We want to sell a pool floor cleaner for above-ground pools, the kind that runs off the water the filter pump sends back into the pool. Our customers already own the pump and are tired of vacuuming by hand. They don't want to charge anything or put a cable in the water. We sell online only and expect 150,000 a year. I need it at about $28 ex works, hose not included.

We already have the wall fitting with screen and valve, and 6.5 m of hose with a 38 mm bore. The hose ends in a 45 mm cuff, 22 mm long, and we can have its outside moulded to suit. The pumps start at 6,000 L/h. The valve passes at most 8,000 L/h at 0.2 bar, and pressure never goes above 0.3 bar. At full flow I want about 8 m/min across the floor. If it runs into the wall it has to get away by itself within 90 seconds. It should hold 1.5 L of debris and keep back sand down to 0.2 mm. It mustn't scratch or snag a vinyl liner. It lives in chlorinated water up to 40 °C, and in the sun.

People will pull it out with one hand while it's still full of water, so count on 120 N there, and 30 N for a load of wet sand. Dry, without the hose, keep it under 5 kg. Parcels get thrown about and every return eats our margin, so it has to survive a 0.8 m drop in its carton. The space inside is 480 x 400 x 290 mm. Anything taller can ship loose if the buyer can fit it without tools. Parts that wear should come off with an ordinary screwdriver.

The designer's answer:

## What 8,000 L/h has to do

The return water must push the cleaner, lift dirt and decide when to turn. Drag at 8 m/min is estimated at 4.5 N. The handling loads are 120 N at the handle and 30 N in the tray. Full of water the cleaner is a 12 kg body, but under water its plastics weigh almost nothing, so staying on the floor is a problem of its own.

| Choice | Taken | Rejected, and why |
|---|---|---|
| Drive | Water jet, wheels roll freely | Driven rear wheels: they carry about 7 N under water. At a friction of 0.5 that gives 3.5 N, less than the drag |
| Jet | Six 9 mm jets in one throat | One 22 mm jet of equal area: five throat widths of mixing take 190 mm. Starting 74 mm from the centre, front and rear ducts would span 528 mm; the carton allows 480 |
| Leaving a wall | Timer that reverses the jet | Touch bar across the nose: quicker, but it adds a wide moving part and a linkage to the valve |
| Valve motion | Steps of 60° | Steady turning: 60° would take 12 s with both ports partly open; a step takes 4 s |

## One jet pushes and sucks

Five sixths of the flow, 1.85 L/s, leaves 382 mm² of jets at 4.9 m/s. That needs ½ρv² = 0.12 bar. The jets blow into a 38 mm throat and drag along water from the chamber above the filter, an estimated 3,750 L/h. Together 2.9 kg/s leaves the 46 mm tail outlet at 1.74 m/s, which pushes with 5 N.

Each jet's share of the throat is 38/√6 = 15.5 mm wide, and five times that is the 78 mm from nozzle to throat end. A second, similar duct faces the nose for reversing. A silicone flap closes the suction port of whichever duct is resting.

## Lifting sand, sparing the liner

The dirty water enters one floor mouth of 80 x 14 mm at about 0.95 m/s. Two 140 mm brushes stand in a V and sweep dirt toward it. A soft sleeve carries the back of the mouth down to 1.5 mm above the floor. Tray, brush holders and screw heads stay 13 mm up. Wheels run on soft tyres and treads.

The tray outline covers 566 cm². Times 30.5 mm of depth that is 1.73 L; walls take 0.10 L, brush channels and finger pockets 0.09 L, mouth and screws 0.03 L, which leaves 1.51 L. The mesh above it has 0.15 mm openings and 460 cm² open.

## Getting away from a wall

A little feed water spins a turbine, estimated at 1,650 rpm. Four stages of 11 to 47 teeth give 333:1, so a crank turns once in 12 s. A six-slot Geneva wheel steps the valve drum at each turn. Five rests feed the tail jet and one the nose jet: 58 s forward, 10 s back, 2 s for each change.

A sprung pawl stops the left rear wheel from rolling backward, so the nose jet swings the cleaner round that wheel to a new heading. The tyre bears about 3 N. At a friction of 0.5 and half a track of 0.16 m, that turns the body with 0.24 N m. The front runs on castors and follows.

The stalled turbine gives about 4 N mm. Through 333:1, at 90% a mesh, the crank gets 0.9 N m. That is 48 N on the last tooth, 5 mm wide at module 0.8: about 37 MPa. That is below acetal's yield of some 65 MPa, but a jam can last for hours at 40 °C, and creep isn't worked out. The slipping drum asked for below must spare the teeth too.

## Keeping it on the floor

Two stainless bars weigh 40 x 180 x 10 mm x 2 x 7.9 g/cm³ = 1.14 kg. With them the flooded cleaner weighs about 14 N, centred 143 mm ahead of the rear axle: 2.0 N m of hold. A taut hose pulls 284 mm above the jet, and 5 N there lifts with 1.4 N m. Sideways, 4.5 N at the elbow tips it over; how hard the hose can pull that way is to be worked out, and the ballast enlarged if need be. Trapped air would undo this, so dome, posts, grip and castors have vents.

## A hose that turns and lets go

At 0.3 bar the water lifts the 38 mm stem with 34 N. Sixteen 4 mm stainless balls carry that under a hand-tightened collar, so the hose can swivel without winding up. A long, close guide throttles the leak, and there is no rubbing seal.

The elbow leans 32° to the rear. Its top is about 416 mm up, too tall for the carton, so swivel and elbow ship loose and screw on by hand. The cuff seals on an O-ring and snaps in; pressing two barbs releases it.

## Materials and processes

| Pieces | Material | Process |
|---|---|---|
| Cover, grip, trim ring, frame, rear wheels | ASA | Injection moulding |
| Tray, ducts, nozzles, manifold, gear case with lid and divider, castor wheels | ABS | Injection moulding |
| Turbine, gears, Geneva wheel, valve drum, forks, pawl, collar, latches, hub retainers | Acetal | Injection moulding |
| Bumpers, filter frame, brush holders, ball cage, hose ring | PP | Injection moulding |
| Tyres, castor treads, brushes, inlet sleeve | TPE | Injection moulding |
| Swivel stem, stop ring, joint, elbow and liner | PVC | Injection moulding, then solvent cement |
| Flaps; mesh | Silicone; woven fabric | Die cutting |
| Ballast; rear axle; pins; pawl spring | Stainless 304; 316; 316; 301 | Sawing; turning and milling; cold heading; coiling |

At 150,000 a year moulds pay for themselves. They ask for walls near 2.5 mm, 0.6 to 3° of draft and few slides. The cost aim settles several shapes: the valve drum's two windows face opposite ways so that it needs no slides, one fork serves both sides, and four equal halves make both castor wheels. Acetal runs wet on stainless pins without grease or shaft seals.

Screws, washers, clips, O-rings, balls, gear pins, sponge gasket and hose are bought.

## Assembly and service

1. Stack the gears on two pins in their case, add lid and drum, close the manifold over them, cement in the nozzles and snap on the ducts.
2. Fit ballast, flaps, bumpers, castors, pawl, axle and rear wheels to the frame.
3. Lower the mechanism in; screw on the cover with its grip.
4. Latch in the tray. The buyer adds trim ring, swivel and hose.

Three quarter-turn latches free the tray by hand. Brushes and inlet flap come off with a screwdriver. So should the rear wheels, since two flats keep the axle from turning. There are no cables.

## Check against the brief

- **8 m/min at full flow:** to be tested. The margin is thin, 5 N against 4.5 N. The jets leave 0.08 of the valve's 0.2 bar. A smooth hose would take 0.06 bar and a corrugated one takes more, so its loss must be worked out, and the jets resized to it, before release. Larger jets push less, so the speed must then be worked out again.
- **Off the wall in 90 s:** to be tested. By calculation 60 s, or about 80 s on the smallest pump. Nothing senses the wall; the cleaner pushes until the timer changes.
- **1.5 L:** met, with nothing to spare. **0.2 mm sand:** to be tested. It rests on cloth with 0.15 mm openings, which the model shows as a plain sheet.
- **Liner:** to be tested. The castors' hard rims are only 1.3 mm above the floor, beside the treads. If they touch it, the treads must be made thicker.
- **Hose:** met with a cuff moulded to suit: two grooves, and 43.6 mm across toward its end. **0.3 bar:** to be tested. Swivel and valve drum leak a little by design.
- **Chlorine, 40 °C, sun:** to be tested. Chlorine attacks acetal slowly, and white ABS yellows. Sun also makes ABS brittle, so the large pieces that lie open to it are ASA, which costs more: cover, grip, trim ring, frame and rear wheels. The ends of both ducts lie open at nose and tail and are still ABS; the ducts must change too. The PP bumpers and hose ring, the acetal collar and hub retainers, the PVC elbow and joint and the TPE tyres lie open as well, and need UV-stabilised grades.
- **120 N lift:** to be tested. It puts about 60 N on each grip screw. The grip lies some 70 mm behind the last cover screws, so those two take more than an even share, roughly 40 N each if the cover tips about its nose.
- **30 N of sand:** to be tested. With about 50 N of gasket force, each side latch carries about 37 N, under 20 MPa.
- **Under 5 kg:** met, about 4.35 kg.
- **Carton:** met in size, about 437 x 356 x 260 mm without the swivel. Fitting by the buyer is to be tested. Off its neck, the collar alone would not hold the stem up, and the balls would drop out during fitting, within a small child's reach. A stop ring above the collar, cemented to the stem, lets it drop only 0.5 mm. That widens the gap at the balls from 3.2 to 3.7 mm, too narrow for a 4 mm ball. On the neck the stem can drop only 0.3 mm, so the ring does not rub.
- **0.8 m drop:** to be tested. The carton leaves 15 mm for padding above and below, of which about 10 mm can give before it goes solid. If that springs evenly, it means 2 x 800/10 = 160 g, and each ballast bar pulls with 900 N; a raised rim takes the sideways part, two screws the rest. The whole cleaner presses with 6.8 kN, so the padding must bear on frame and cover, not on wheels and grip, and leave room for the loose swivel. It has yet to be designed.
- **Screwdriver service:** met for brushes and inlet flap, to be tested for the rear tyres. A round axle would turn with its screws and take a second screwdriver. Two flats along it, 5.3 mm wide, are held by 10 mm of the frame's walls in all. With 1 N m on a hub screw they press with 6 x 1,000/(5.3² x 10) = 21 MPa, or twice that if only one side bears. Whether the frame's plastic holds them against a tight hub screw is to be tested. The castor treads are held by E-clips, which a screwdriver can prise off. The port flaps lie under the ducts, so cover and mechanism must come out first.
- **$28:** not costed, and no release without it. The shared parts and slide-free drum serve it.

One need is missed: a jammed drum must not break its drive. If the drum jams just as a step begins, the crank pin works on a lever of about 2 mm and sees over 400 N, which would break it. The screen in the feed has to keep grit out. The drum must also be able to slip on the Geneva wheel, 60° at a time, at a torque still to be worked out.

The model that follows lacks the slipping drum and the ducts in ASA. To do next:

1. Work out the torque at which the drum slips, model it, and try it and the swivel's stop ring. Release waits for both.
2. Price ASA, change the ducts to it, and pull a sun-aged grip with 120 N. Release waits for this too.
3. Try the axle's flats on a tight hub screw, also before release.
4. Work out the hose's loss and sideways pull, fit jets and ballast to them, design the padding and cost the whole cleaner, all before release.

design.py (build123d, millimetres) builds the pieces and their assembly, and ends with product, the parts list, where each made piece names the folder of its shop programs. Its other words: bodies: what moves as one, the first standing still; joins: how the copies of a body hold; joints: a tree, each at 0 in the pose drawn; after: joints that move first; lifted: off the floor for this move; flexible: thin and springy; stops: copies that meet at the end of a range; couples: gears, screws, belts and cables; followers: pushed along until they touch; rolls: how it runs on the floor; springs: their two ends; order: each copy with the way it comes from, and how far; show: about six seconds of the product at work; comes_out: pulls right out; along: threaded on before the wire is fixed; pushed: stays until it is moved on; yearly: how many are made in a year; spec: the ratings, loads, sizes and flows of such a product. Part 1 of 3:

FILE: design.py
"""Water-powered pool floor cleaner: z up, x across, the nose toward -y, the hose swivel on the z axis."""

import math
from bisect import bisect
from functools import cache
from itertools import accumulate

from build123d import *


WALL = 2.5
DRAFT, BORE_DRAFT = 1.0, 0.6
BOSS, PILOT, SCREW_HOLE, PILOT_DEPTH = 7.5, 2.7, 3.9, 15  # for 3.5 mm thread-forming screws

# Cover. One row a section, from the nose over the top to the tail: centre line (y, z), then spine edge, valley, shoulder crest, shoulder edge, flank and foot (x, y, z), and the rounding of the shoulder edge.
HULL = [
    ((-216, 62), (52, -213, 62), (59, -209, 62), (114, -206, 62), (145, -189, 62), (159, -142, 45), (175, -110, 20), 60),
    ((-213, 91), (51, -210, 91), (58, -206, 91), (112, -201, 91), (140, -185, 91), (155, -135, 70), (176, -103, 20), 56),
    ((-208, 121), (49, -204, 122), (56, -199, 121), (110, -193, 120), (136, -177, 118), (153, -129, 95), (177, -97, 20), 48),
    ((-192, 147), (48, -188, 146), (56, -182, 143), (107, -178, 141), (134, -169, 140), (152, -122, 105), (178, -91, 20), 36),
    ((-170, 162), (49, -166, 160), (58, -160, 155), (105, -160, 155), (134, -157, 154), (153, -112, 110), (179, -85, 20), 22),
    ((-143, 176), (52, -141, 173), (62, -137, 165), (115, -136, 162), (139, -135, 160), (155, -98, 112), (180, -77, 20), 13),
    ((-112, 187), (57, -114, 185), (70, -105, 169), (120, -102, 168), (144, -100, 166), (158, -75, 112), (182, -62, 20), 10),
    ((-50, 194), (63, -50, 192), (77, -50, 172), (124, -45, 172), (150, -45, 171), (163, -35, 115), (184, -30, 20), 9),
    ((15, 196), (64, 15, 194), (79, 15, 174), (124, 15, 174), (153, 15, 174), (166, 15, 118), (183, 15, 20), 9),
    ((70, 193), (58, 70, 191), (74, 70, 174), (122, 70, 173), (154, 70, 173), (169, 65, 128), (177, 65, 40), 9),
    ((106, 189), (52, 104, 187), (68, 116, 172), (120, 115, 169), (158, 110, 169), (171, 102, 146), (174, 102, 70), 11),
    ((132, 176), (50, 132, 176), (71, 141, 169), (121, 160, 165), (164, 150, 165), (171, 135, 151), (173, 130, 80), 12),
    # the tail between the posts
    ((162, 162), (50, 164, 162), (79, 184, 162), (120, 210, 162), (167, 192, 163), (171, 165, 150), (173, 150, 85), 12),
    ((170, 146), (50, 171, 146), (81, 192, 146), (119, 218, 146), (169, 200, 146), (172, 175, 135), (173, 158, 85), 12),
    ((171, 120), (50, 172, 120), (81, 193, 120), (119, 219, 120), (170, 201, 120), (173, 180, 110), (174, 165, 80), 12),
]
HULL_BLENDS = (60, 5, 7, 24, 40)  # at the centre line, spine edge, valley, shoulder crest and flank
SEAM_FRONT, SEAM_REAR = 87, 153
SEAM = [(-150, SEAM_FRONT), (48, 98), (103, SEAM_REAR)]  # (y, z) corners of the line where cover and frame meet
SEAM_RADII = (400, 90, 50)
# Dome: height, then the y of its tip, its half width, the y of its rear and how full its front is.
DOME = [(166, -149, 66, 76, 2.9), (177, -142, 61, 69, 2.8), (187, -138, 58.5, 64, 2.7), (196, -132, 57, 60, 2.55), (204, -119, 55.5, 57, 2.4), (212, -96, 54.5, 55, 2.2), (219, -69, 53.5, 53.5, 2), (224, -52.5, 52.5, 52.5, 2)]
DOME_TOP, DOME_BLEND = DOME[-1][0], 7
DOME_SLOT = [(10, -143), (27, -139), (41, -128.5), (38.5, -126), (25, -136), (10, -139.5)]
DOME_VENT = (12, 11, 54)  # width, length and y of the hole behind the ring that lets the air out
SHOULDER_VENTS = [[(129, -17), (143, -6), (143, 48), (124.5, 35)], [(107, -163), (119, -157), (127.5, -136), (117.5, -142)]]
VENT_FOOT = (161, 146)  # how far down the wall of each vent reaches
# A shallow scoop runs past each vent: x and y of its inner edge, and its depth there.
SCOOPS = [[(117, -34, -0.3), (118, -14, 0.8), (119, 10, 1), (120, 44, 0.9), (120, 80, -0.3)], [(100, -167, -0.3), (105, -153, 0.8), (112, -135, 1), (120, -113, 0.8), (128, -84, -0.3)]]
SCOOP_WIDTH = 13
MOUTH = [(-25.5, 91), (25.5, 91), (30.5, 146), (-30.5, 146)]  # (x, z) of the nose window
MOUTH_RADIUS = 4.5
CORNER_SLIT = [(67, 80), (150, 80), (150, 87), (132, 100), (75, 101)]  # (x, z)
# Handle posts: height, then the inner front, outer front, outer rear and inner rear corner.
GRIP_SEAM = 193
POST = [
    (157, (50, 151), (143, 106), (143, 203.8), (117.8, 203.8)),
    (163, (60, 160), (140, 129), (140, 203.7), (118, 203.7)),
    (171, (78, 168), (137.5, 149), (137.5, 203.5), (118.3, 203.5)),
    (181, (96, 169), (136, 162), (136, 203.3), (118.6, 203.3)),
    (GRIP_SEAM, (105, 169), (135, 169), (135, 203), (119, 203)),
]
POST_CORNERS, POST_BLEND = (1.5, 9, 8, 1.5), 4
PLUG_AT, PLUG_TOP = (122.6, 184), 222  # each post reaches up into the grip
POST_VENT_AT, POST_VENT = (127, 196.5), 5  # lets the air out of each post
# Grip.
GRIP_TOP, GRIP_SHOULDER, GRIP_CORNER, GRIP_CROWN = 259, 248, 21, 700
GRIP_RAKE, GRIP_LEAN = 6, 4  # degrees by which its front leans back and its legs lean in
GRIP_UNDER, GRIP_BOW = 230, 5
GRIP_RIBS, GRIP_PITCH, GRIP_NOTCH = 25, 8, (5.6, 9)
GRIP_VENT, GRIP_LEG_VENT = (5, 3.5), 111  # a slot at the back of each cell, and of each leg at that x, lets the air out

# Frame.
FRAME_DRAFT = 1.2
DECK = 58  # underside of the floor
DECK_TOP = DECK + WALL
CORNER_DECK = 83.5  # underside over the castors
CASTOR_BAY = [(70, -260), (230, -260), (230, -94), (76, -94), (47, -122), (47, -172), (70, -198)]
HOOD_RADIUS, HOOD_GUSSETS, HOOD_VENT = 33, 6, 4
SKIRT = [(-124, 100), (-124, 73), (-104, 71), (-98, 44), (73, 44), (88, 60), (88, 100)]  # (y, z)
SKIRT_NOTCHES, SKIRT_NOTCH_PITCH, SKIRT_NOTCH_FIRST = 4, 34, -62
SKIRT_STAY = (143, 158, -92, 44)  # the rib behind the front of each skirt: from x, to x, its y and its foot
ARCH = [(81.5, 20), (260, 20), (260, 128), (158, 139), (84, 139)]  # (y, z) of the wheel well
ARCH_RADIUS = 69
WELL_X, INNER_RIB_X = 133, 121  # the two walls that carry axle and pawl
TOWERS = [((68, -178), 124), ((134, -62), 145), ((134, 63), 145), ((92, 112), 145)]  # cover screws and their height
TOWER_D = 12.5
SIDE_RIBS = (-80, -25, 30)
DRAINS, DRAIN_D = [(22, -150), (68, 160), (146, -40), (146, 0)], 9
SPRUE_AT, SPRUE_MARK = (0, 20), 5
BUMPER_FROM, BUMPER_TO, BUMPER_FOOT, BUMPER_TOP = 28, -124.5, 74.5, 91.5  # from that x round the corner to that y
BUMPER_SCREWS, BUMPER_TAB = [(84, -193.5), (143, -132)], 1.6
# Flooded, the cleaner weighs 14 N, centred at y = 12. That holds it down with 2 N m about either axle, against 1.5 N m when a taut hose stops the jet,
# and it takes 4.5 N sideways at the elbow to tip it. Backing, the locked left tyre bears 3 N or more and turns the body with 0.25 N m.
BALLAST, BALLAST_AT, BALLAST_HOLES = (40, 180, 10), (92, 8), 100

# Rear wheels; sizes along the axle are distances from the middle.
AXLE_Y, REAR_RADIUS, AXLE_D, AXLE_END = 155, 66, 8, 172
AXLE_THREAD, AXLE_THREAD_DEPTH, AXLE_DRILL_DEPTH = 4, 12, 16
AXLE_FLATS = 6  # across the two flats by which the frame keeps the axle from turning with its hub screws
TYRE_IN, TYRE_WIDTH, RIM_RADIUS, DISC_RADIUS = 148, 23, 59.5, 61
RIM_BEADS, RIM_BEAD, RIM_BEAD_AT, TYRE_STRETCH = 6, 0.9, 19.6, 0.7
HUB_IN, HUB_OUT, HUB_BORE, RETAINER_D, RETAINER_OUT = 134, 177, 13.4, 24, 178
POCKETS, POCKET_IN, POCKET_OUT, SPOKE = 6, 18, 51, 13
RATCHET_TEETH, RATCHET_ROOT, RATCHET_TIP, RATCHET_IN, RATCHET_LEAD = 18, 23.3, 26, 134.3, 3.6  # its end is a cone that lifts the pawl as the wheel goes on
PAWL_PIVOT, PAWL_X, PAWL_WIDTH, PAWL_BACK, PAWL_SEAT = (32, 31), 140, 6, 36, 10  # from the axle
PAWL_TAIL, PAWL_DROP = (13, 3), 0.5  # with the wheel off, its tail meets a rib after so many degrees
SPRING_D, SPRING_WIRE, SPRING_FITTED, SPRING_FREE = 8, 0.5, 26, 33

# Castors.
KINGPIN, TRAIL, CASTOR_RADIUS = (103, -150), 13, 43
CASTOR_HALF, TREAD_WIDTH, TREAD_SEAT = 26, 9, 38
CASTOR_VENTS, CASTOR_VENT = 4, (3, 1.2)  # notches beside the tread that let the wheel fill with water
FORK_IN, FORK_OUT, FORK_BOSS, FORK_CROWN, FORK_TOP = 26.4, 30, 33, 90, 100
PIN_D, PIN_HEAD, PIN_GROOVE, PIN_TAIL = 8, (17, 2.6), 7, 3.5  # groove for a DIN 6799 clip
PIVOT_GRIP, CASTOR_GRIP = 26, 61

# The wall valve passes 8000 L/h at 0.2 bar. Five sixths of it leave six 9 mm jets at 4.9 m/s; the rest passes the drum, the swivel and the turbine.
# Each jet has a 15.5 mm share of the throat and five times that length to mix in. At 80% of an ideal ejector they draw 3750 L/h against 1.9 kPa
# (2750 L/h on the smallest pump), which is 0.95 m/s in the inlet and 0.7 m/s over the floor, and the duct pushes with 5 N against 4.5 N of drag at 8 m/min.
# The turbine runs at about 1650 rpm. Four stages of 11 to 47 turn a crank once in 12 s, and each turn moves a Geneva wheel and the valve on by a sixth:
# 58 s (7.7 m) forward, 10 s backing and turning, and 2 s for each change. A jammed valve stalls the turbine at 0.9 N m on the crank, 37 MPa in the last teeth at 0.3 bar.
# Water mechanism
CASE_FLOOR, CASE_LUG, DIVIDER_Z, LID_Z = 62, 85, 69.5, 93.5
CASE_RADIUS, CASE_ROOM, SEAL_SEAT = 46.4, 43.3, 45  # the seat takes a 90 x 2 O-ring
LUG_RADIUS, LUG_ANGLES, MOUNT_X, POST_D = 55, (45, 135, 225, 315), 58, 8
MODULE, PINION, WHEEL, SHIFT, BACKLASH = 0.8, 11, 47, 0.35, 0.14
GEAR_CENTRES = MODULE * (PINION + WHEEL) / 2
SIDE_PIN = (GEAR_CENTRES, 0)
GEAR_Z, GEAR_STEP, GEAR_FACE, OUTPUT_FACE, GEAR_PIN, GEAR_BORE, GEAR_HUB = 72.2, 4.3, 3, 5, 3, 3.2, 6.4
GEAR_WELL, GEAR_WELL_RADIUS, GATE_AT, GATE_D = 1, 15, (9, 0), 2  # the gate's stub stands in the hollow under each wheel, clear of the pinion on which the hub bears
PIN_SEAT, PIN_FOOT, PIN_LENGTH = GEAR_PIN + 0.1, CASE_FLOOR + 1.2, 35  # the pins slip in, and the lid and the Geneva wheel keep them there
TURBINE_RADIUS, TURBINE_VANES, TURBINE_JET = 16, 10, (2, 3)
GENEVA_SLOTS, GENEVA_FACE, GENEVA_PLAY, CRANK_PIN, LOCK_RADIUS = 6, 3, 0.15, 3.6, 7.8
CRANK_RADIUS, GENEVA_RADIUS = GEAR_CENTRES * math.sin(math.pi / GENEVA_SLOTS), GEAR_CENTRES * math.cos(math.pi / GENEVA_SLOTS)
GENEVA_FOOT = GEAR_Z + 4 * GEAR_STEP
# The drum runs on the lid's spigot, level with both ports: 0.1 of play there and 0.12 round the lid leave it 0.28 clear of the bore.
VALVE_HUB, VALVE_FLATS, VALVE_SPIGOT, VALVE_SEAT, VALVE_CAP = 10, 7, 15.4, 129.5, 138
VALVE_BORE, VALVE_GAP, REVERSE_ANGLE = 45.5, 0.5, 360 / GENEVA_SLOTS  # one of its six rests opens the nose jet, with 5 degrees of lap each side
JET_Z, PORT_RADIUS, SOCKET_RADIUS, SOCKET_END, NOZZLE_END = 118, 19, 22.5, 60, 74
JETS, JET_D, JET_CIRCLE, NOZZLE_PLATE = 6, 9, 12, 4
SLEEVE_START, SOCKET_BARB, SOCKET_BARB_AT, SOCKET_BARB_WIDTH = 50, 0.7, 54, 10  # each duct snaps on its socket, above and below
SUCTION_Y, TRUNK, TRUNK_TOP, DUCT_LUG_X = 79, (94, 30), 143, 57
PORT_WINDOW, PORT_WINDOWS_X, PORT_SCREW_Y = (11, 23), (11.5, 24.5, 37.5), 8  # six windows, 1520 mm2, under each flap
THROAT_START, THROAT_WAIST, THROAT_END, THROAT_RADIUS, DUCT_PARTING = 98, 125, 152, 19, JET_Z - 0.5
TAIL_END, TAIL_RADIUS = 186, 23
NOSE_DIFFUSER, NOSE_MOUTH = 188, [(208.7, 80), (208.7, 98), (204, 120), (189.5, 145), (183.5, 155)]  # where the diffuser ends, and (y, z) along the mouth

# Hose swivel.
NECK_TOP, NECK_ROOT, NECK_CREST, NECK_BORE = 236, 32.2, 33.6, 29.9  # radii
THREAD_FOOT, THREAD_PITCH, THREAD_TURNS, COLLAR_BORE, COLLAR_CREST = DOME_TOP + WALL, 4, 1.4, 33.75, 32.75  # a moulded trapezoidal thread
RING_D, COLLAR_D, COLLAR_TOP, COLLAR_HOLE, COLLAR_FLUTES = 102, 90, 243, 44, 24
# The water's 34 N of lift at 0.3 bar bears on a ring of balls, and the swivel turns with 0.02 N m.
BALLS, BALL_D, BALL_CIRCLE, RACE_DEPTH = 16, 4, 26, 0.4
BALL_Z = NECK_TOP + RACE_DEPTH - BALL_D / 2
FLANGE_TOP = NECK_TOP + 2 * RACE_DEPTH - BALL_D
STEM_D, STEM_TOP, STEM_RIBS = 38, 272, 12
STEM_FLANGE, STEM_GUIDE = 58.8, 28
JOINT_FOOT, JOINT_D, JOINT_RIBS, JOINT_SPIGOT = 258, 44, 8, 53
# Off the neck, the stop ring lets the stem drop by its play, and the gap of 3.7 still holds the balls. On the neck, the manifold's ledge stops the stem after 0.3.
STOP_D, STOP_PLAY = 50, 0.5
ELBOW_FOOT, KNEE, KNEE_RADIUS, ELBOW_BEND, ELBOW_LEG, ELBOW_RIM = 283, 340, 34, 32, 73, 8.5
ELBOW_RADII = [29.3, 29.8, 30.2, 30.1, 29.4, 28.4, 27.7, 27.3, 27.1, 26.8, 26.6]  # from the foot up
ELBOW_TILTS = [0, 0, 2, 6, 11, 16, 21, 26, 30, 32, 32]  # of the same sections
ELBOW_STRIP = (9, 1.3, 26, 62)  # along the outside of the leaning leg: width, height, from and to
SPIGOT_LENGTH, CEMENT_GAP = 33, 0.05  # stem, stop ring, joint and elbow are solvent-cemented
HOSE_BORE, HOSE_D, HOSE_PITCH, HOSE_RIBS = 38, 45, 6, 16  # the first length of the 6.5 m hose
# Its cuff has a narrower nose, so that a 40 x 2 O-ring passes the windows untouched, and a groove for the hose ring, whose barbs are pressed in to let it go.
CUFF, CUFF_STEP, CUFF_NOSE, CUFF_SEAL, CUFF_SEAL_AT = 22, 9, 43.6, 40, 17  # depths are from the elbow's mouth
LINER_RADIUS, LINER_PROUD = 24.5, 0.32  # the elbow shrinks back from the end of its liner by so much
RING_AT, RING_HEIGHT, RING_THICK, RING_BARB, RING_BARB_WIDTH, RING_GAP = 3.5, 3.4, 1.6, 1.4, 13, 12

# Debris tray of 1.5 L, filter and brushes
TRAY = [(34, -110), (120, -48), (120, 148), (-120, 148), (-120, -48), (-34, -110)]
TRAY_RADIUS, TRAY_FLOOR, TRAY_TOP, TRAY_DRAFT = 16, 13, 46, 3  # nothing hard hangs below its floor
FINGER_POCKET, FINGER_POCKETS_Y = (60, 18, 16), (-45, -10)
FILTER_TOP, FILTER_FLANGE, FILTER_RIM, MESH_Z, MESH = 49, 3, 9, 47.35, 0.3
FILTER_RIBS_X, FILTER_RIBS_Y = (-30, 30), (-22, 50)
HOOK_Y, HOOK_WIDTH, HOOK_LENGTH, HOOK_BARB = 5, 12, 7, 0.7  # two hooks keep the filter on the tray
GASKET, GASKET_HEIGHT, GASKET_GROOVE, GASKET_SQUEEZE, FILTER_LIP = 6, 5, 5.6, 1.5, 1.6  # the filter's lip bites into a sponge strip with some 50 N
INLET, INLET_Y, INLET_TOP, INLET_WALL, INLET_GAP = (80, 14), 100, 29, 1, 1.5  # a soft sleeve lines the inlet, and reaches down to that gap behind it
FLAP, FLAP_SCREW, FLAP_SPIGOT, FLAP_CLAMPED = 1, (25, 17), 6, 0.8  # each washer stops on a spigot, and squeezes its flap by a fifth
# The brushes stand in a V that is 200 wide at the front, and sweep leaves and grit in to the inlet.
BRUSH_LENGTH, BRUSH_AT, BRUSH_SPLAY, BRUSH_TEETH, BRUSH_TOOTH, BRUSH_SCREW_X, HOLDER = 140, (76, 45), 20, 35, 9, 77, (166, 13, 4)
CHANNEL_TOP = TRAY_FLOOR + HOLDER[2] + 3  # holders and screw heads lie sunk in channels
LATCHES = {"left": (142, 42, 0), "right": (-142, 42, 180), "front": (0, -132, -90)}  # x, y, and the way that each faces away from the tray
LATCH_HUB, LATCH_NOSE, LATCH_THICK, LATCH_REACH = 9, 18, 3, 22
FRICTION_RING, FRICTION_GAP = 12, 1.6  # a 12 x 2 O-ring, squeezed by a fifth, keeps each latch as it is set
LATCH_TOP = TRAY_TOP - WALL
LATCH_FOOT = LATCH_TOP - LATCH_THICK - 0.1


def tan(degrees):
    return math.tan(math.radians(degrees))


def polar(radius, degrees, centre=(0, 0)):
    return (centre[0] + radius * math.cos(math.radians(degrees)), centre[1] + radius * math.sin(math.radians(degrees)))


def both(points):
    """The points and their mirror images across x = 0."""
    return [(side * p[0], *p[1:]) for p in points for side in (1, -1)]


def whole(half):
    """A closed outline from its +x half."""
    return [*half, *((-p[0], *p[1:]) for p in reversed(half) if p[0])]


def pair(solid):
    return [solid, solid.mirror(Plane.YZ)]


def outline(corners, radius=0.0, grow=0.0, z=0.0):
    """A polygon (counter-clockwise) with rounded corners, moved outward by grow."""
    points = [Vector(*c[:2], z) for c in corners]
    radii = radius if isinstance(radius, (tuple, list)) else [radius] * len(points)
    bends = []
    for before, at, after, r in zip([points[-1], *points], points, [*points[1:], points[0]], radii):
        come, go = (at - before).normalized(), (after - at).normalized()
        turn = math.atan2(come.cross(go).Z, come.dot(go))
        out = Vector((come + go).Y, -(come + go).X).normalized()
        at += out * (grow / math.cos(turn / 2))
        r = r and max(r + math.copysign(1, turn) * grow, 0.3)
        back = r * abs(math.tan(turn / 2))
        bends.append((at - come * back, at - out * math.copysign(r / math.cos(turn / 2) - r, turn), at + go * back) if r else (at,))
    edges = []
    for bend, following in zip(bends, [*bends[1:], bends[0]]):
        edges += [Edge.make_three_point_arc(*bend)] if len(bend) > 1 else []
        edges.append(Edge.make_line(bend[-1], following[0]))
    return Wire(edges)


def box(x0, x1, y0, y1):
    return [(x0, y0), (x1, y0), (x1, y1), (x0, y1)]


def oblong(width, length, at=(0, 0)):
    return box(at[0] - width / 2, at[0] + width / 2, at[1] - length / 2, at[1] + length / 2)


def prism(corners, z0, z1, radius=0.0, draft=0.0, grow=0.0):
    """The outline at z0, drawn to z1; it narrows on its way by the draft."""
    foot = outline(corners, radius, grow, z0)
    if not draft:
        return Solid.extrude(Face(foot), (0, 0, z1 - z0))
    return Solid.make_loft([foot, outline(corners, radius, grow - abs(z1 - z0) * tan(draft), z1)], ruled=True)


def across(corners, x0, x1, radius=0.0, draft=0.0, grow=0.0):
    """A prism along x, from its outline in y and z."""
    return Plane.YZ * prism(corners, x0, x1, radius, draft, grow)


def along(corners, y0, y1, radius=0.0, draft=0.0, grow=0.0):
    """A prism along y, from its outline in x and z."""
    return Plane.XZ * prism(corners, -y0, -y1, radius, draft, grow)


def section(profile, radius=0.0):
    """A sketch of (radius, z) corners, to be revolved about z."""
    return Face(Plane.XZ * outline(profile, radius))


def turned(profile, at=(0, 0), radius=0.0):
    return Pos(*at) * Solid.revolve(section(profile, radius), 360, Axis.Z)


def peg(d, z0, z1, at=(0, 0), draft=DRAFT):
    """A round of diameter d at z0 that narrows toward z1."""
    return turned([(0, z0), (d / 2, z0), (d / 2 - abs(z1 - z0) * tan(draft), z1), (0, z1)], at)


def boss(end, root, at, d=BOSS):
    """A round that is d across at its free end and widens toward its root."""
    return peg(d, end, root, at, -BORE_DRAFT)


def pilot(mouth, way, at, depth=PILOT_DEPTH, d=PILOT):
    """The hole for a thread-forming screw, with its lead-in."""
    return turned([(0, mouth - way), (d / 2 + 0.5, mouth - way), (d / 2 + 0.5, mouth), (d / 2 + 0.06, mouth + way * 0.6), (d / 2 - 0.08, mouth + way * depth), (0, mouth + way * depth)], at)


def rib(a, b, tip, root, thick=1.5, draft=BORE_DRAFT):
    """A rib from a to b in plan, as thick as given at its free edge."""
    n = (Vector(b) - Vector(a)).normalized().cross(Vector(0, 0, thick / 2))
    return prism([tuple(Vector(p) + n * side) for p, side in ((a, 1), (b, 1), (b, -1), (a, -1))], tip, root, draft=-draft)


def slab(corners, z0, z1, radius=0.0, parting=None):
    """A plate with draft both ways from its parting plane."""
    parting = (z0 + z1) / 2 if parting is None else parting
    return Solid.make_loft([outline(corners, radius, -abs(z - parting) * tan(DRAFT), z) for z in (z0, parting, z1)], ruled=True)


def sector(angle, middle, z0, z1, reach=70, draft=0.0):
    return prism([(0, 0), *(polar(reach, middle + angle * k / 4) for k in range(-2, 3))], z0, z1, draft=draft)


def teeth(count, shift, thinning):
    """The sketch of a 20 degree involute gear."""
    pitch, pressure = MODULE * count / 2, math.radians(20)
    base, root, tip = pitch * math.cos(pressure), pitch - MODULE * (1.25 - shift), pitch + MODULE * (0.92 + shift if shift > 0 else 1.1 + shift)
    involute = lambda a: math.tan(a) - a
    half = lambda r: math.degrees((MODULE * (math.pi / 2 + 2 * shift * math.tan(pressure)) - thinning) / (2 * pitch) + involute(pressure) - involute(math.acos(min(base / r, 1))))
    radii = [root, *(base + (tip - base) * f for f in (0.1, 0.4, 0.7, 1))]
    edges = []
    for k in range(count):
        middle = 360 * k / count
        up, down = ([polar(r, middle + side * half(r)) for r in radii] for side in (-1, 1))
        edges += [Edge.make_spline([Vector(p) for p in up]), Edge.make_line(up[-1], down[-1]), Edge.make_spline([Vector(p) for p in down[::-1]]), Edge.make_line(down[0], polar(root, middle + 360 / count - half(root)))]
    return Face(Wire(edges))


def blended(corners, blends):
    """Control points of a line that runs straight between the corners and rounds each over its blend."""
    points = [corners[0]]
    for before, at, after, blend in zip(corners, corners[1:], corners[2:], blends):
        a, b = ((end - at) * (blend / math.hypot((end - at).length, blend / 0.36)) for end in (before, after))
        points += [at + a, at, at + b]
    return [*points, corners[-1]]


def curve(points):
    spans = len(points) - 3
    return Edge.make_bspline(points, [0, 0, 0, *range(spans + 1), spans, spans, spans], 3)


def between(rows, steps):
    """Rows of points with more rows between them, on smooth lines."""
    lines = [Edge.make_spline(list(line), parameters=list(range(len(rows)))) for line in zip(*rows)]
    return [[Vector(line.geom_adaptor().Value(k / steps)) for line in lines] for k in range((len(rows) - 1) * steps + 1)]


def inset(net, wall, closed=False):
    """A net of points moved inward by wall."""
    def heading(line, k, ring):
        ways = [(line[(i + 1) % len(line)] - line[i]).normalized() for i in (k - 1, k) if ring or 0 <= i < len(line) - 1]
        return sum(ways, Vector()) / len(ways)
    columns, moved = list(zip(*net)), []
    for i, row in enumerate(net):
        ways = [(heading(row, j, closed), heading(columns[j], i, False)) for j in range(len(row))]
        moved.append([p - u.cross(v).normalized() * (wall * (3 - u.length) / 2) for p, (u, v) in zip(row, ways)])
    return moved


def above_seam(lift=0.0):
    return across([(-300, SEAM_FRONT), *SEAM, (300, SEAM_REAR), (300, 330), (-300, 330)], -230, 230, (0, *SEAM_RADII, 0, 0, 0), grow=-lift)


@cache
def hull_surface(wall):
    rows = []
    for centre, *half, rounding in HULL:
        corners = [*(Vector(-x, y, z) for x, y, z in reversed(half)), Vector(0, *centre), *map(Vector, half)]
        blends = [*HULL_BLENDS[1:4], rounding, HULL_BLENDS[4]]
        rows.append(blended(corners, [*reversed(blends), HULL_BLENDS[0], *blends]))
    return Shell.make_loft([Wire([curve(row)]) for row in inset(between(rows, 3), wall)]).face()


@cache
def hull(wall=0.0, lift=0.0):
    return min(above_seam(lift).split(hull_surface(wall), Keep.ALL), key=lambda s: s.volume)


@cache
def dome(wall=0.0):
    rings = []
    for z, tip, half, rear, full in DOME:
        ways = [polar(1, 15 * k) for k in range(24)]
        rings.append([Vector(half * c, rear * s, z) if s > -0.01 else Vector(half * c, tip * (1 - abs(c) ** full) ** (1 / full), z) for c, s in ways])
    rings = inset(between(rings, 2), wall, closed=True)
    rings = [ring for ring in rings[:-1] if max(p.Z for p in ring) < DOME_TOP - wall - 1] + rings[-1:]
    for k, z in ((0, DOME[0][0] - wall), (-1, DOME_TOP - wall)):
        rings[k] = [Vector(p.X, p.Y, z) for p in rings[k]]
    return Solid.make_loft([Wire([Edge.make_spline(ring, periodic=True, parameters=list(range(25)))]) for ring in rings])


@cache
def post(wall=0.0):
    rings = between([[Vector(*c, z) for c in corners] for z, *corners in POST], 2)
    wires = []
    for inner_front, outer_front, outer_rear, inner_rear in rings:
        slope = Vector(0, wall * (GRIP_SEAM - inner_front.Z) / (GRIP_SEAM - POST[0][0]))  # keeps the wall even under the sloping front
        wires.append(outline([tuple(p) for p in (inner_front + slope * 0.6, outer_front + slope * 0.4, outer_rear, inner_rear)], POST_CORNERS, -wall, inner_front.Z - wall))
    return Solid.make_loft(wires)


@cache
def grip_body(wall=0.0):
    """The arch of the handle, with its opening still filled."""
    _, _, (x, front), (_, rear), _ = POST[-1]
    foot, top = GRIP_SEAM - 10, GRIP_TOP + 10
    lean = lambda z, degrees: (z - GRIP_SEAM) * tan(degrees)
    arch = whole([(x - lean(foot, GRIP_LEAN), foot), (x - lean(GRIP_SHOULDER, GRIP_LEAN), GRIP_SHOULDER), (0, 2 * GRIP_TOP - GRIP_SHOULDER - 1.5)])
    side = [(front + lean(foot, GRIP_RAKE), foot), (rear - lean(foot, DRAFT), foot), (rear - lean(top, DRAFT), top), (front + lean(top, GRIP_RAKE), top)]
    body = (along(arch, front - 10, rear + 10, (0, GRIP_CORNER, GRIP_CROWN, GRIP_CORNER, 0), grow=-wall) & across(side, -200, 200, grow=-wall)).solid()
    ends = body.faces().sort_by(Axis.Y)
    return body.fillet(POST_CORNERS[1] - wall, [e for face in (ends[0], ends[-1]) for e in face.edges() if e.center().Z > GRIP_SEAM])


@cache
def rim():
    """Points along the +x half of the seam, from nose to tail, each with the level direction out of the body."""
    seam = max(hull().faces(), key=lambda f: f.area).outer_wire()
    line = seam.geom_adaptor()
    fine = [Vector(line.Value(line.FirstParameter() + (line.LastParameter() - line.FirstParameter()) * k / 12000)) for k in range(12001)]
    run = [0, *accumulate((b - a).length for a, b in zip(fine, fine[1:]))]
    spots = [(bisect(run, s := run[-1] * k / 1500) - 1, s) for k in range(1500)]
    points = [fine[i] + (fine[i + 1] - fine[i]) * ((s - run[i]) / (run[i + 1] - run[i])) for i, s in spots]
    first = min(range(len(points)), key=lambda k: abs(points[k].X) + (points[k].Y > 0) * 1000)
    points = points[first:] + points[:first]
    points = points if points[20].X > 0 else [points[0], *points[:0:-1]]
    flat = lambda v: Vector(v.X, v.Y).normalized()
    return [(p, flat((points[k + 4] - points[k - 4]).cross(Vector(0, 0, 1)))) for k, p in enumerate(points[:751])]


def plan(inward, draft=FRAME_DRAFT, level=None):
    """The frame's outline from below the skirts to above the seam: inward of the seam by so much, and drafted about the seam or about a level."""
    def ring(z):
        half = [Vector(p.X, p.Y, z) - out * (inward + (p.Z - (level or z)) * tan(FRAME_DRAFT) + (z - (level or z)) * tan(draft)) for p, out in rim()[3:-1:6]]
        points = [*half, *(Vector(-p.X, p.Y, z) for p in reversed(half))]
        points = points[len(half):] + points[:len(half)]
        ahead = [(after - before) / 2 for before, after in zip([points[-1], *points], [*points[1:], points[0]])]
        stretches = [range(k, min(k + 25, len(points)) + 1) for k in range(0, len(points), 25)]
        return Wire([Edge.make_spline([points[k % len(points)] for k in ks], [ahead[ks[0]], ahead[ks[-1] % len(points)]], parameters=list(ks), scale=False) for ks in stretches])
    return Solid.make_loft([ring(30), ring(SEAM_REAR + 8)], ruled=True)


def band(keep, levels):
    """A strip along the part of the seam that keep chooses; each level is (z, inner, outer), measured outward from the seam."""
    run = [r for r in rim() if keep(r[0])]
    run = [run[round(k * (len(run) - 1) / (len(run) // 6))] for k in range(len(run) // 6 + 1)]
    rings = []
    for z, *offsets in levels:
        inner, outer = ([Vector(p.X, p.Y, z) + out * offset for p, out in run] for offset in offsets)
        along_run = list(range(len(run)))
        rings.append(Wire([Edge.make_spline(outer, parameters=along_run), Edge.make_line(outer[-1], inner[-1]), Edge.make_spline(inner[::-1], parameters=along_run), Edge.make_line(inner[0], outer[0])]))
    return Solid.make_loft(rings, ruled=True)

def tower(at, foot, top, inward=0.0):
    """A hollow cone that carries a screw from below up to a boss."""
    return peg(TOWER_D - 2 * inward, top - inward + (0 if inward else 1.5), foot, at, -BORE_DRAFT)


def tower_bore(at, foot, top):
    """The room for the screw and its driver, its hole, and the socket that locates the boss."""
    socket = BOSS / 2 + 0.2
    return turned([(0, foot), (TOWER_D / 2 - 2 + (top - foot) * tan(BORE_DRAFT), foot), (TOWER_D / 2 - 2, top - WALL), (SCREW_HOLE / 2, top - WALL), (SCREW_HOLE / 2, top), (socket, top), (socket + 0.6, top + 2), (0, top + 2)], at)


def nose_window():
    return along(MOUTH, -176, -270, MOUTH_RADIUS, -BORE_DRAFT, -0.2)


def corner_slits():
    return pair(along(CORNER_SLIT, -240, -168, (0, 0, 0, 25, 5)))


def vents(grow=0.0):
    """The four shoulder vents, or with grow the walls round them."""
    return [v for corners, foot in zip(SHOULDER_VENTS, VENT_FOOT) for v in pair(prism(corners, foot - (not grow), 200, 1.2, -DRAFT, grow))]


def dome_openings():
    width, length, y = DOME_VENT
    air_vent = prism(box(-width / 2, width / 2, y - length / 2, y + length / 2), DOME_TOP - 7, DOME_TOP + 2, 2, -DRAFT)
    return [air_vent, *pair(prism(DOME_SLOT, 165, 205, (1, 30, 1, 1, 26, 1), -DRAFT)), peg(2 * NECK_CREST + 1.6, DOME_TOP - 6, DOME_TOP + 2, draft=-DRAFT)]


def post_vents():
    return [peg(POST_VENT, GRIP_SEAM - WALL - 1, GRIP_SEAM + 0.5, at) for at in both([POST_VENT_AT])]


def crown(body, at):
    """The height of a body's top over a place."""
    return max(p.Z for p, _ in body.find_intersection_points(Axis((*at, 0), (0, 0, 1))))


def scoop(edge):
    rings = []
    for x, y, depth in edge:
        inner, outer = crown(hull(), (x, y)), crown(hull(), (x + SCOOP_WIDTH, y))
        rings.append(Wire.make_polygon([(x - 3, y, inner + 3 - depth), (x + 1, y, inner - depth), (x + SCOOP_WIDTH, y, outer + 0.8), (x + SCOOP_WIDTH, y, inner + 5)]))
    return Solid.make_loft(rings)


def cover_body(wall=0.0):
    return hull(wall, -1.0 * bool(wall)).fuse(dome(wall), *pair(post(wall)))


def cover_skin():
    """The cover's outside, with dome and posts blended into the hull."""
    body = cover_body()
    dome_foot = max((e for e in body.edges() if DOME[0][0] < e.center().Z < DOME_TOP - 10), key=lambda e: e.length)
    body = body.fillet(DOME_BLEND, [dome_foot])
    at_post = lambda p: POST[0][0] - 2 < p.Z < POST[3][0] - 1 and abs(p.X) > 50 and p.Y > 90
    return body.fillet(POST_BLEND, [e for e in body.edges() if at_post(e.center()) and max(v.Z for v in e.vertices()) < GRIP_SEAM - 3])


def make_top_cover():
    screws = [(at, top, 160 if top < 130 else 180) for place, top in TOWERS for at in both([place])]
    inside = cover_body(WALL)
    cored = lambda mouth, at: pilot(mouth, 1, at, crown(inside, at) - mouth)
    with BuildPart() as room:
        add(inside)
        add([boss(top, root, at) for at, top, root in screws], mode=Mode.SUBTRACT)
        add(vents(1.6), mode=Mode.SUBTRACT)
    with BuildPart() as cover:
        add(cover_skin())
        add([one for edge in SCOOPS for one in pair(scoop(edge))], mode=Mode.SUBTRACT)
        add([*(tower(at, GRIP_SEAM - 1, PLUG_TOP) for at in both([PLUG_AT])), *(boss(top, top + 12, at) for at, top, root in screws if at[1] > SEAM[-1][0])])
        add(room.part, mode=Mode.SUBTRACT)
        add([nose_window(), *corner_slits(), *vents(), *dome_openings()], mode=Mode.SUBTRACT)
        holes = [*(tower_bore(at, GRIP_SEAM - 5, PLUG_TOP) for at in both([PLUG_AT])), *(cored(top, at) for at, top, root in screws), *post_vents()]
        add(holes, mode=Mode.SUBTRACT)
    return cover.part


def grip_opening(grow=0.0, top=None, draft=DRAFT):
    """The opening under the grip, which widens toward the rear; with top, carried up to that height."""
    (x0, y0), _, _, (x1, y1) = POST[-1][1:]
    rings = []
    for y in (y0 - 8, y1 + 8):
        x = x0 + (x1 - x0) * (y - y0) / (y1 - y0) + grow
        side = [(x + 13 * tan(draft), GRIP_SEAM - 13), (x - ((top or GRIP_UNDER) - GRIP_SEAM) * tan(draft), top or GRIP_UNDER)]
        rings.append(Pos(0, y) * (Plane.XZ * (outline(whole(side)) if top else outline(whole([*side, (0, GRIP_UNDER + 2 * GRIP_BOW)]), (0, 6, 950, 6, 0)))))
    return Solid.make_loft(rings, ruled=True)


def grip_cells():
    return [(k - (GRIP_RIBS - 1) / 2) * GRIP_PITCH for k in range(GRIP_RIBS)]


def grip_vents():
    (width, height), middle = GRIP_VENT, PLUG_AT[1]
    top = lambda x: crown(grip_body(WALL), (abs(x) + width / 2, middle + 5)) - 0.5
    return [along(oblong(width, height, (x, top(x) - height / 2)), middle + 9, middle + 22, 1, -DRAFT) for x in (-GRIP_LEG_VENT, *grip_cells(), GRIP_LEG_VENT)]


def grip_notches():
    width, height = GRIP_NOTCH
    under = lambda x: GRIP_UNDER + GRIP_BOW * (1 - (x / POST[-1][1][0]) ** 2)
    return [along([(x - width * 0.66, under(x) - 3), (x + width * 0.66, under(x) - 3), (x + 0.4, under(x) + height), (x - 0.4, under(x) + height)], 160, 212) for x in grip_cells()]


def make_grip():
    # The legs' inner faces are straight, for draft
    with BuildPart() as leg_walls:
        add(grip_opening(2, 300, -0.8))
        add(grip_opening(-0.4, 310), mode=Mode.SUBTRACT)
    with BuildPart() as room:
        add(grip_body(WALL))
        add(leg_walls.part, mode=Mode.SUBTRACT)
        add([rib((x, 160), (x, 212), GRIP_UNDER - 12, 270, 1.1) for x in ((k - GRIP_RIBS / 2) * GRIP_PITCH for k in range(GRIP_RIBS + 1))], mode=Mode.SUBTRACT)
        add([boss(PLUG_TOP, 270, at) for at in both([PLUG_AT])], mode=Mode.SUBTRACT)
    with BuildPart() as grip:
        add(grip_body())
        add(prism(box(-150, 150, 150, 220), GRIP_SEAM - 20, GRIP_SEAM), mode=Mode.SUBTRACT)
        add(grip_opening(), mode=Mode.SUBTRACT)
        add(room.part, mode=Mode.SUBTRACT)
        add([*grip_notches(), *grip_vents()], mode=Mode.SUBTRACT)
        add([pilot(PLUG_TOP, 1, at, 22) for at in both([PLUG_AT])], mode=Mode.SUBTRACT)
    return grip.part


def hood(at, grow):
    return turned([(0, 70), (HOOD_RADIUS + grow + 0.6, 70), (HOOD_RADIUS + grow, FORK_TOP + 0.2 + grow), (0, FORK_TOP + 0.2 + grow)], at, (0, 0, 4 + grow, 0))


def underside(grow=0.0):
    """All that lies under the frame's floor: the castor bays with their hoods, and the wheel wells."""
    lean = lambda z: WELL_X - grow + (z - REAR_RADIUS) * tan(DRAFT)
    well = across(ARCH, 120, 230, (0, 0, 0, 60, ARCH_RADIUS), grow=grow) & along([(lean(10), 10), (240, 10), (240, 160), (lean(160), 160)], 50, 280)
    bay = prism(CASTOR_BAY, 40, CORNER_DECK + grow, (0, 0, 0, 25, 25, 25, 4), DRAFT, grow + 0.3)
    return prism(box(-240, 240, -280, 280), 0, DECK + grow).fuse(*pair(well), *pair(bay), *(hood(at, grow) for at in both([KINGPIN])))


def tail_notch():
    r = TAIL_RADIUS + WALL
    return along(whole([(r, JET_Z - r), (r + 2, SEAM_REAR + 10)]), 160, 180, (r - 2, 0, 0, r - 2))


def cross_holes():
    """Holes for the axle and the pawl's pin, through the well wall and the rib behind it."""
    hole = lambda y, z: Solid.make_cylinder(PIN_D / 2 + 0.12, 120, Plane((INNER_RIB_X - 3, y, z), z_dir=(1, 0, 0)))
    half = AXLE_FLATS / 2 + 0.12
    flats = across(box(AXLE_Y - half, AXLE_Y + half, REAR_RADIUS - AXLE_D, REAR_RADIUS + AXLE_D), INNER_RIB_X - 4, 240)
    return [*pair(hole(AXLE_Y, REAR_RADIUS) & flats), hole(AXLE_Y + PAWL_PIVOT[0], REAR_RADIUS + PAWL_PIVOT[1])]


def frame_posts():
    """Screw posts for the gear case and the ducts: place and height."""
    return [(at, CASE_LUG) for at in both([(MOUNT_X, 0)])] + [(at, JET_Z - 2) for at in both([(DUCT_LUG_X, SUCTION_Y), (DUCT_LUG_X, -SUCTION_Y)])]


def ballast_places():
    return both([(BALLAST_AT[0], BALLAST_AT[1] + side * BALLAST_HOLES / 2) for side in (1, -1)])


def port_screws():
    return [(0, side * SUCTION_Y + way * PORT_SCREW_Y) for side in (1, -1) for way in (1, -1)]


def port_windows():
    return both([(x, side * SUCTION_Y) for x in PORT_WINDOWS_X for side in (1, -1)])


def floor_screws():
    """The screws of the ballast, and those of the flaps on the suction ports."""
    return [*ballast_places(), *port_screws()]


def latch_places():
    return [(x, y) for x, y, _ in LATCHES.values()]


def tray_ring(inner, outer, tip, root, draft=DRAFT):
    """A rib all round the tray's outline, between two distances outside it."""
    past = math.copysign(0.01, root - tip)
    return prism(TRAY, tip, root, TRAY_RADIUS, -draft, outer) - prism(TRAY, tip - past, root + past, TRAY_RADIUS, draft, inner)


def trunk_seat(side):
    """A flared rim that guides the foot of a duct on to its port."""
    foot, grow = oblong(*TRUNK, (0, side * SUCTION_Y)), 2.5
    flare = Solid.make_loft([outline(foot, 3, grow + more, DECK_TOP + z) for more, z in ((0, -2), (0.1, 2.5), (1.3, 5.1))], ruled=True)
    return prism(foot, DECK + 1, DECK_TOP + 5, 3, DRAFT, grow + 2) - flare


def towers():
    """Each tower's place, foot and top."""
    return [(at, CORNER_DECK if at[1] < KINGPIN[1] else DECK, top) for place, top in TOWERS for at in both([place])]


def hood_vents():
    return both([polar(20, 180 / HOOD_GUSSETS, KINGPIN)])


def hood_gussets(at):
    top, reach = FORK_CROWN + PIVOT_GRIP - 2, HOOD_RADIUS - 5
    slope = turned([(0, FORK_TOP), (reach, FORK_TOP), (reach - 0.1, FORK_TOP + 4), (7.5, top), (0, top)], at)
    return [rib(polar(5.5, a, at), polar(reach + 1, a, at), top + 1, FORK_TOP + 1) & slope for a in range(0, 360, 360 // HOOD_GUSSETS)]


def frame_fittings_above():
    # kingpin bosses with their gussets, screw towers and posts, seats of the ducts and flaps, and pockets for the ballast
    pocket = oblong(*BALLAST[:2], BALLAST_AT)
    return [
        *(boss(FORK_CROWN + PIVOT_GRIP - 0.2, FORK_TOP + 1, at, 13.5) for at in both([KINGPIN])),
        *(gusset for at in both([KINGPIN]) for gusset in hood_gussets(at)),
        *pair(band(lambda p: p.X > 80 and p.Y < -184, [(CORNER_DECK + 1, -6.2, -4), (BUMPER_TOP + 1.5, -6, -4.3)])),  # the lip behind each corner slit
        *(tower(at, foot + 1, top) for at, foot, top in towers()),
        *(boss(top, DECK + 1, at, POST_D) for at, top in frame_posts()),
        *(boss(CORNER_DECK + 10.3, CORNER_DECK + 1, at, 7) for at in both(BUMPER_SCREWS)),
        *(trunk_seat(side) for side in (1, -1)),
        *(peg(FLAP_SPIGOT, DECK_TOP - 1, DECK_TOP + FLAP_CLAMPED, at) for at in port_screws()),
        peg(2 * SPRUE_MARK, DECK + 1, DECK_TOP + 0.8, SPRUE_AT, 30),
        *pair(prism(pocket, DECK + 1, DECK_TOP + 4, 0.3, DRAFT, 2.2) - prism(pocket, DECK, DECK_TOP + 5, 0.3, -DRAFT, 0.5)),
    ]


def frame_fittings_below():
    # the groove of the tray's gasket, bosses for ballast, flaps and latches, and the pawl's spring seat and stop
    seat_y, seat_z = AXLE_Y + PAWL_SEAT, REAR_RADIUS + PAWL_BACK + SPRING_FITTED
    stop_y, stop_z = PAWL_AT[0] + PAWL_TAIL[0], PAWL_AT[1] + PAWL_TAIL[1] + (PAWL_TAIL[0] + 1) * tan(PAWL_DROP)
    inner, outer = (side * (GASKET_GROOVE / 2 + 0.05) - WALL / 2 for side in (-1, 1))
    stay_from, stay_to, stay_y, stay_foot = SKIRT_STAY
    return [
        *(tray_ring(grow, grow + 1.4, FILTER_TOP + 0.4, DECK + 1, BORE_DRAFT) for grow in (inner - 1.4, outer)),
        *(boss(FILTER_TOP + 0.5, DECK + 1, at) for at in floor_screws()),
        *(boss(LATCH_FOOT, DECK + 1, at, 8) for at in latch_places()),
        *(boss(LATCH_TOP + FRICTION_GAP, DECK + 1, at, FRICTION_RING + 3.6) - peg(FRICTION_RING + 0.6, LATCH_TOP, DECK + 2, at) for at in latch_places()),
        rib((WELL_X + 0.2, seat_y), (PAWL_X + 6, seat_y), seat_z, ARCH[-1][1] + 0.3, 2),
        rib((PAWL_X - 3, seat_y), (PAWL_X + 3, seat_y), seat_z - 6, seat_z + 1, 1.6),
        rib((WELL_X - 0.3, stop_y), (PAWL_X + 4, stop_y), stop_z, ARCH[-1][1] - 3.5, 2),
        *pair(rib((stay_from, stay_y), (stay_to, stay_y), stay_foot, DECK + 1, 1.8)),
    ]


def sprue_mark():
    """The dimple that is left where the sprue is drilled off."""
    return turned([(0, DECK), (SPRUE_MARK / 2, DECK), (0, DECK + SPRUE_MARK / 2 * tan(31))], SPRUE_AT)

def frame_holes():
    return [
        *(tower_bore(at, foot - 1, top) for at, foot, top in towers()),
        *(pilot(top, -1, at, 12) for at, top in frame_posts()),
        *(boss(top - 14, DECK - 1, at, 4) for at, top in frame_posts()),
        *(pilot(CORNER_DECK, 1, at, 8.6) for at in both(BUMPER_SCREWS)),
        *(pilot(DECK_TOP + FLAP_CLAMPED * (not at[0]), -1, at, 9.8) for at in floor_screws()),
        *(pilot(LATCH_FOOT, 1, at, 17) for at in latch_places()),
        *(boss(FORK_CROWN + PIVOT_GRIP, FORK_TOP, at, PIN_D + 0.25) for at in both([KINGPIN])),
        *(peg(HOOD_VENT, FORK_TOP, FORK_TOP + WALL + 1, at) for at in hood_vents()),
        sprue_mark(),
        *(peg(DRAIN_D, DECK - 1, DECK_TOP + 0.5, at) for at in both(DRAINS)),
        *(prism(oblong(*PORT_WINDOW, at), DECK_TOP + 0.5, DECK - 0.5, 1, -DRAFT) for at in port_windows()),
    ]


def make_frame():
    notches = [SKIRT_NOTCH_FIRST + k * SKIRT_NOTCH_PITCH for k in range(SKIRT_NOTCHES)]
    skirt_foot, rib_x, rib_end, rib_top = SKIRT[3][1], INNER_RIB_X + 1.1, AXLE_Y + PAWL_PIVOT[0] + 13, REAR_RADIUS + PAWL_PIVOT[1] + 11
    with BuildPart() as skirts:
        add(pair(across(SKIRT, 145, 200, (0, 0, 3, 13, 8, 0, 0))))
        add([across([(y - 5, skirt_foot - 2), (y + 5, skirt_foot - 2), (y + 1.5, skirt_foot + 3), (y - 1.5, skirt_foot + 3)], -210, 210) for y in notches], mode=Mode.SUBTRACT)
        add(plan(WALL + 0.3, BORE_DRAFT, DECK), mode=Mode.SUBTRACT)
    with BuildPart() as below:
        add(underside())
        add(skirts.part, mode=Mode.SUBTRACT)
    with BuildPart() as room:
        add(plan(WALL))
        add(underside(WALL), mode=Mode.SUBTRACT)
        ribs = [rib((152, y), (180, y), SEAM_FRONT - 2, DECK) for y in SIDE_RIBS] + [rib(a, b, rib_top, DECK, 1.8) for a, b in (((rib_x, AXLE_Y - 11), (rib_x, rib_end)), ((rib_x, rib_end - 2), (WELL_X, rib_end - 2)))]
        add([r for one in ribs for r in pair(one)], mode=Mode.SUBTRACT)
    with BuildPart() as frame:
        add(plan(0))
        add([above_seam(), room.part], mode=Mode.SUBTRACT)
        add([hood(at, WALL) for at in both([KINGPIN])])
        add([below.part, tail_notch()], mode=Mode.SUBTRACT)
        add([*frame_fittings_above(), *frame_fittings_below()])
        add([*frame_holes(), *cross_holes()], mode=Mode.SUBTRACT)
    return frame.part


@cache
def make_left_bumper():
    flange = CORNER_DECK - WALL
    with BuildPart() as bumper:
        add(band(lambda p: p.X > BUMPER_FROM and p.Y < BUMPER_TO, [(BUMPER_FOOT, 0.4, 2), (BUMPER_FOOT + 1.5, 0.37, 2.8), (flange + 1, 0.25, 3), (BUMPER_TOP - 1.2, 0.4, 2.8), (BUMPER_TOP, 0.43, 2)]))
        # the flange and its two tabs lie under the frame's corner
        add(band(lambda p: p.X > 76 and p.Y < BUMPER_TO - 1, [(flange, -4.5, 1.5), (CORNER_DECK, -4.5, 1.5)]))
        for at in BUMPER_SCREWS:
            point, out = min(rim(), key=lambda r: (Vector(r[0].X, r[0].Y) - Vector(at)).length)
            with BuildSketch(Plane((*at, CORNER_DECK - BUMPER_TAB), x_dir=out, z_dir=(0, 0, 1))):
                with Locations((1.5, 0)):
                    RectangleRounded(14, 11, 4)
                Circle(SCREW_HOLE / 2, mode=Mode.SUBTRACT)
            extrude(amount=BUMPER_TAB)
    return bumper.part


def make_right_bumper():
    with BuildPart() as bumper:
        add(make_left_bumper())
        mirror(about=Plane.YZ, mode=Mode.REPLACE)
    return bumper.part


def make_ballast():
    with BuildPart() as bar:
        Box(*BALLAST, align=(Align.CENTER, Align.CENTER, Align.MIN))
        with GridLocations(0, BALLAST_HOLES, 1, 2):
            Hole(2)
    return bar.part


def wheel_face(sunk=0.0):
    """All that lies inside the wheel's slightly domed face, moved in by sunk."""
    return turned([(0, -20), (70, -20), (70, TYRE_WIDTH - 0.5 - sunk), (RETAINER_D / 2, HUB_OUT - TYRE_IN - sunk), (0, HUB_OUT - TYRE_IN - sunk)])


def wheel_pocket(grow=0.0):
    apex = SPOKE / 2 / math.sin(math.pi / POCKETS)
    corner = Vector(apex, 0) + Vector(polar(math.sqrt(POCKET_OUT ** 2 - SPOKE ** 2 / 4) - SPOKE / 2 / tan(180 / POCKETS), 180 / POCKETS))
    return prism([(apex, 0), (corner.X, -corner.Y), (POCKET_OUT + 2.5, 0), (corner.X, corner.Y)], TYRE_WIDTH - 6, TYRE_WIDTH + 8, (POCKET_IN - apex - 0.5, 6, 38, 6), -8, grow - 1)


def rim_beads(grow=0.0):
    """The beads at the edge of the disc, which lie in pockets of the tyre."""
    r, z = DISC_RADIUS + RIM_BEAD + grow, RIM_BEAD_AT
    bead = Rot(0, 0, 180) * turned([(r - 1.5, z), (r, z), (r, z + 1), (r - 1.5, z + 2.5)]) & prism(box(50, 70, -10 - 10 * grow, 10 + 10 * grow), z - 1, z + 3)
    return [Rot(0, 0, 360 * k / RIM_BEADS) * bead for k in range(RIM_BEADS)]


def make_rear_wheel():
    hub_in, hub_out, seat = HUB_IN - TYRE_IN, HUB_OUT - TYRE_IN, HUB_OUT - TYRE_IN - 2
    saw = [polar(r, 180 + 360 * k / RATCHET_TEETH + lead) for k in range(RATCHET_TEETH) for r, lead in ((RATCHET_ROOT, 0), (RATCHET_TIP, 0.3), (RATCHET_TIP, 1.8))]
    with BuildPart() as room:
        add(wheel_face(WALL))
        add(peg(2 * (RIM_RADIUS - WALL), -1, 40), mode=Mode.INTERSECT)
        add([Rot(0, 0, 360 * k / POCKETS) * (wheel_pocket(WALL) - wheel_face(WALL + 2.2)) for k in range(POCKETS)], mode=Mode.SUBTRACT)
        add([rib(polar(8, a), polar(RIM_RADIUS, a), 8, 40, 1.3) for a in (360 * (k + 0.5) / POCKETS for k in range(POCKETS))], mode=Mode.SUBTRACT)
    with BuildPart() as ratchet:
        start, end = RATCHET_IN - TYRE_IN, RATCHET_TIP + 0.2 - RATCHET_LEAD
        add(prism(saw, start, 40, draft=-BORE_DRAFT))
        add(peg(2 * end, start, 40, draft=-45), mode=Mode.INTERSECT)
        add(peg(2 * RATCHET_ROOT - 3.6, -20, 41, draft=BORE_DRAFT), mode=Mode.SUBTRACT)
        add(wheel_face(1), mode=Mode.INTERSECT)
    with BuildPart() as wheel:
        revolve(section([(0, 0), (RIM_RADIUS - 0.8, 0), (RIM_RADIUS - 0.2, 1), (RIM_RADIUS, RIM_BEAD_AT), (DISC_RADIUS, RIM_BEAD_AT), (DISC_RADIUS - 0.3, 40), (0, 40)]), Axis.Z)
        add(rim_beads())
        add(wheel_face(), mode=Mode.INTERSECT)
        add(room.part, mode=Mode.SUBTRACT)
        # ratchet and hub
        add(ratchet.part)
        revolve(section([(0, hub_in), (HUB_BORE / 2 + 2, hub_in), (HUB_BORE / 2 + 2.6, seat - WALL), (RETAINER_D / 2 + 2, seat - WALL), (RETAINER_D / 2 + 2.1, hub_out - 1), (0, hub_out - 1)]), Axis.Z)
        add([Rot(0, 0, 360 * k / POCKETS) * (wheel_pocket() - wheel_face(2.2)) for k in range(POCKETS)], mode=Mode.SUBTRACT)
        revolve(section([(0, hub_in - 1), (HUB_BORE / 2 - 0.2, hub_in - 1), (HUB_BORE / 2 + 0.2, seat - 0.6), (HUB_BORE / 2 + 0.8, seat), (RETAINER_D / 2 + 0.4, seat), (RETAINER_D / 2 + 0.6, hub_out + 1), (0, hub_out + 1)]), Axis.Z, mode=Mode.SUBTRACT)
    return wheel.part


def make_rear_tyre():
    with BuildPart() as tyre:
        seat = RIM_RADIUS - TYRE_STRETCH
        revolve(section([(seat, 0), (REAR_RADIUS, 0), (REAR_RADIUS, TYRE_WIDTH), (DISC_RADIUS + 0.05, TYRE_WIDTH), (DISC_RADIUS + 0.05, RIM_BEAD_AT), (seat, RIM_BEAD_AT)], (0, 3, 3, 0, 0, 0)), Axis.Z)
        add(rim_beads(0.05), mode=Mode.SUBTRACT)
    return tyre.part


def make_hub_retainer():
    foot, end, flange, top = (x - TYRE_IN for x in (HUB_IN - 0.3, AXLE_END, HUB_OUT - 1.7, RETAINER_OUT))
    with BuildPart() as retainer:
        revolve(section([
            (AXLE_D / 2 + 0.42, foot), (HUB_BORE / 2 - 0.7, foot), (HUB_BORE / 2 - 0.33, foot + 1), (HUB_BORE / 2 + 0.07, flange), (RETAINER_D / 2, flange), (RETAINER_D / 2 - 0.1, top - 0.8), (RETAINER_D / 2 - 1, top),
            (5.2, top), (4.7, end + WALL), (2.2, end + WALL), (2.2, end), (AXLE_D / 2 + 0.05, end),
        ]), Axis.Z)
    return retainer.part


def make_rear_axle():
    with BuildPart() as axle:
        Cylinder(AXLE_D / 2, 2 * AXLE_END)
        chamfer(axle.edges().filter_by(GeomType.CIRCLE), 0.5)
        Box(2 * AXLE_D, AXLE_FLATS, 3 * AXLE_END, mode=Mode.INTERSECT)
        for side in (1, -1):
            depths = [(0, 0), (AXLE_THREAD / 2 + 0.3, 0), (AXLE_THREAD / 2, 0.3), (AXLE_THREAD / 2, AXLE_THREAD_DEPTH), (1.65, AXLE_THREAD_DEPTH), (1.65, AXLE_DRILL_DEPTH), (0, AXLE_DRILL_DEPTH + 1)]
            revolve(section([(r, side * (AXLE_END - depth)) for r, depth in depths]), Axis.Z, mode=Mode.SUBTRACT)
    return axle.part


def make_pawl():
    """Drawn about its pivot: x is the cleaner's y, y is up."""
    from_pivot = lambda points: [(y - PAWL_PIVOT[0], z - PAWL_PIVOT[1]) for y, z in points]
    tip = RATCHET_ROOT + 0.35
    with BuildPart() as pawl:
        add(slab(from_pivot([(0.6, tip), (1.6, tip), (13, 28.5), (30, 25), (30, 37.4), (18, PAWL_BACK), (0.6, PAWL_BACK)]), -PAWL_WIDTH / 2, PAWL_WIDTH / 2))
        pocket = from_pivot([(2.6, 26.4), (12.6, 30.4), (25.4, 28), (25.4, 34.6), (18, PAWL_BACK - 2), (2.6, PAWL_BACK - 2)])
        add([prism(pocket, side * 1.2, side * PAWL_WIDTH, 0.5, -DRAFT) for side in (1, -1)], mode=Mode.SUBTRACT)
        add(slab(from_pivot(box(PAWL_SEAT - 2.6, PAWL_SEAT + 2.6, PAWL_BACK - 1, PAWL_BACK + 5)), -1.5, 1.5, 1))
        add(slab(box(5, PAWL_TAIL[0] + 3, -PAWL_TAIL[1], PAWL_TAIL[1]), -1.7, 1.7, 1))
        revolve(section([(0, -6), (6.9, -6), (7, 0), (6.9, 6), (0, 6)]), Axis.Z)
        add(boss(-6.5, 6.5, (0, 0), PIN_D + 0.3), mode=Mode.SUBTRACT)
    return pawl.part


def make_pawl_spring():
    with BuildPart() as spring:
        revolve(section(box(SPRING_D / 2 - SPRING_WIRE, SPRING_D / 2, 0, SPRING_FITTED)), Axis.Z)
    return spring.part
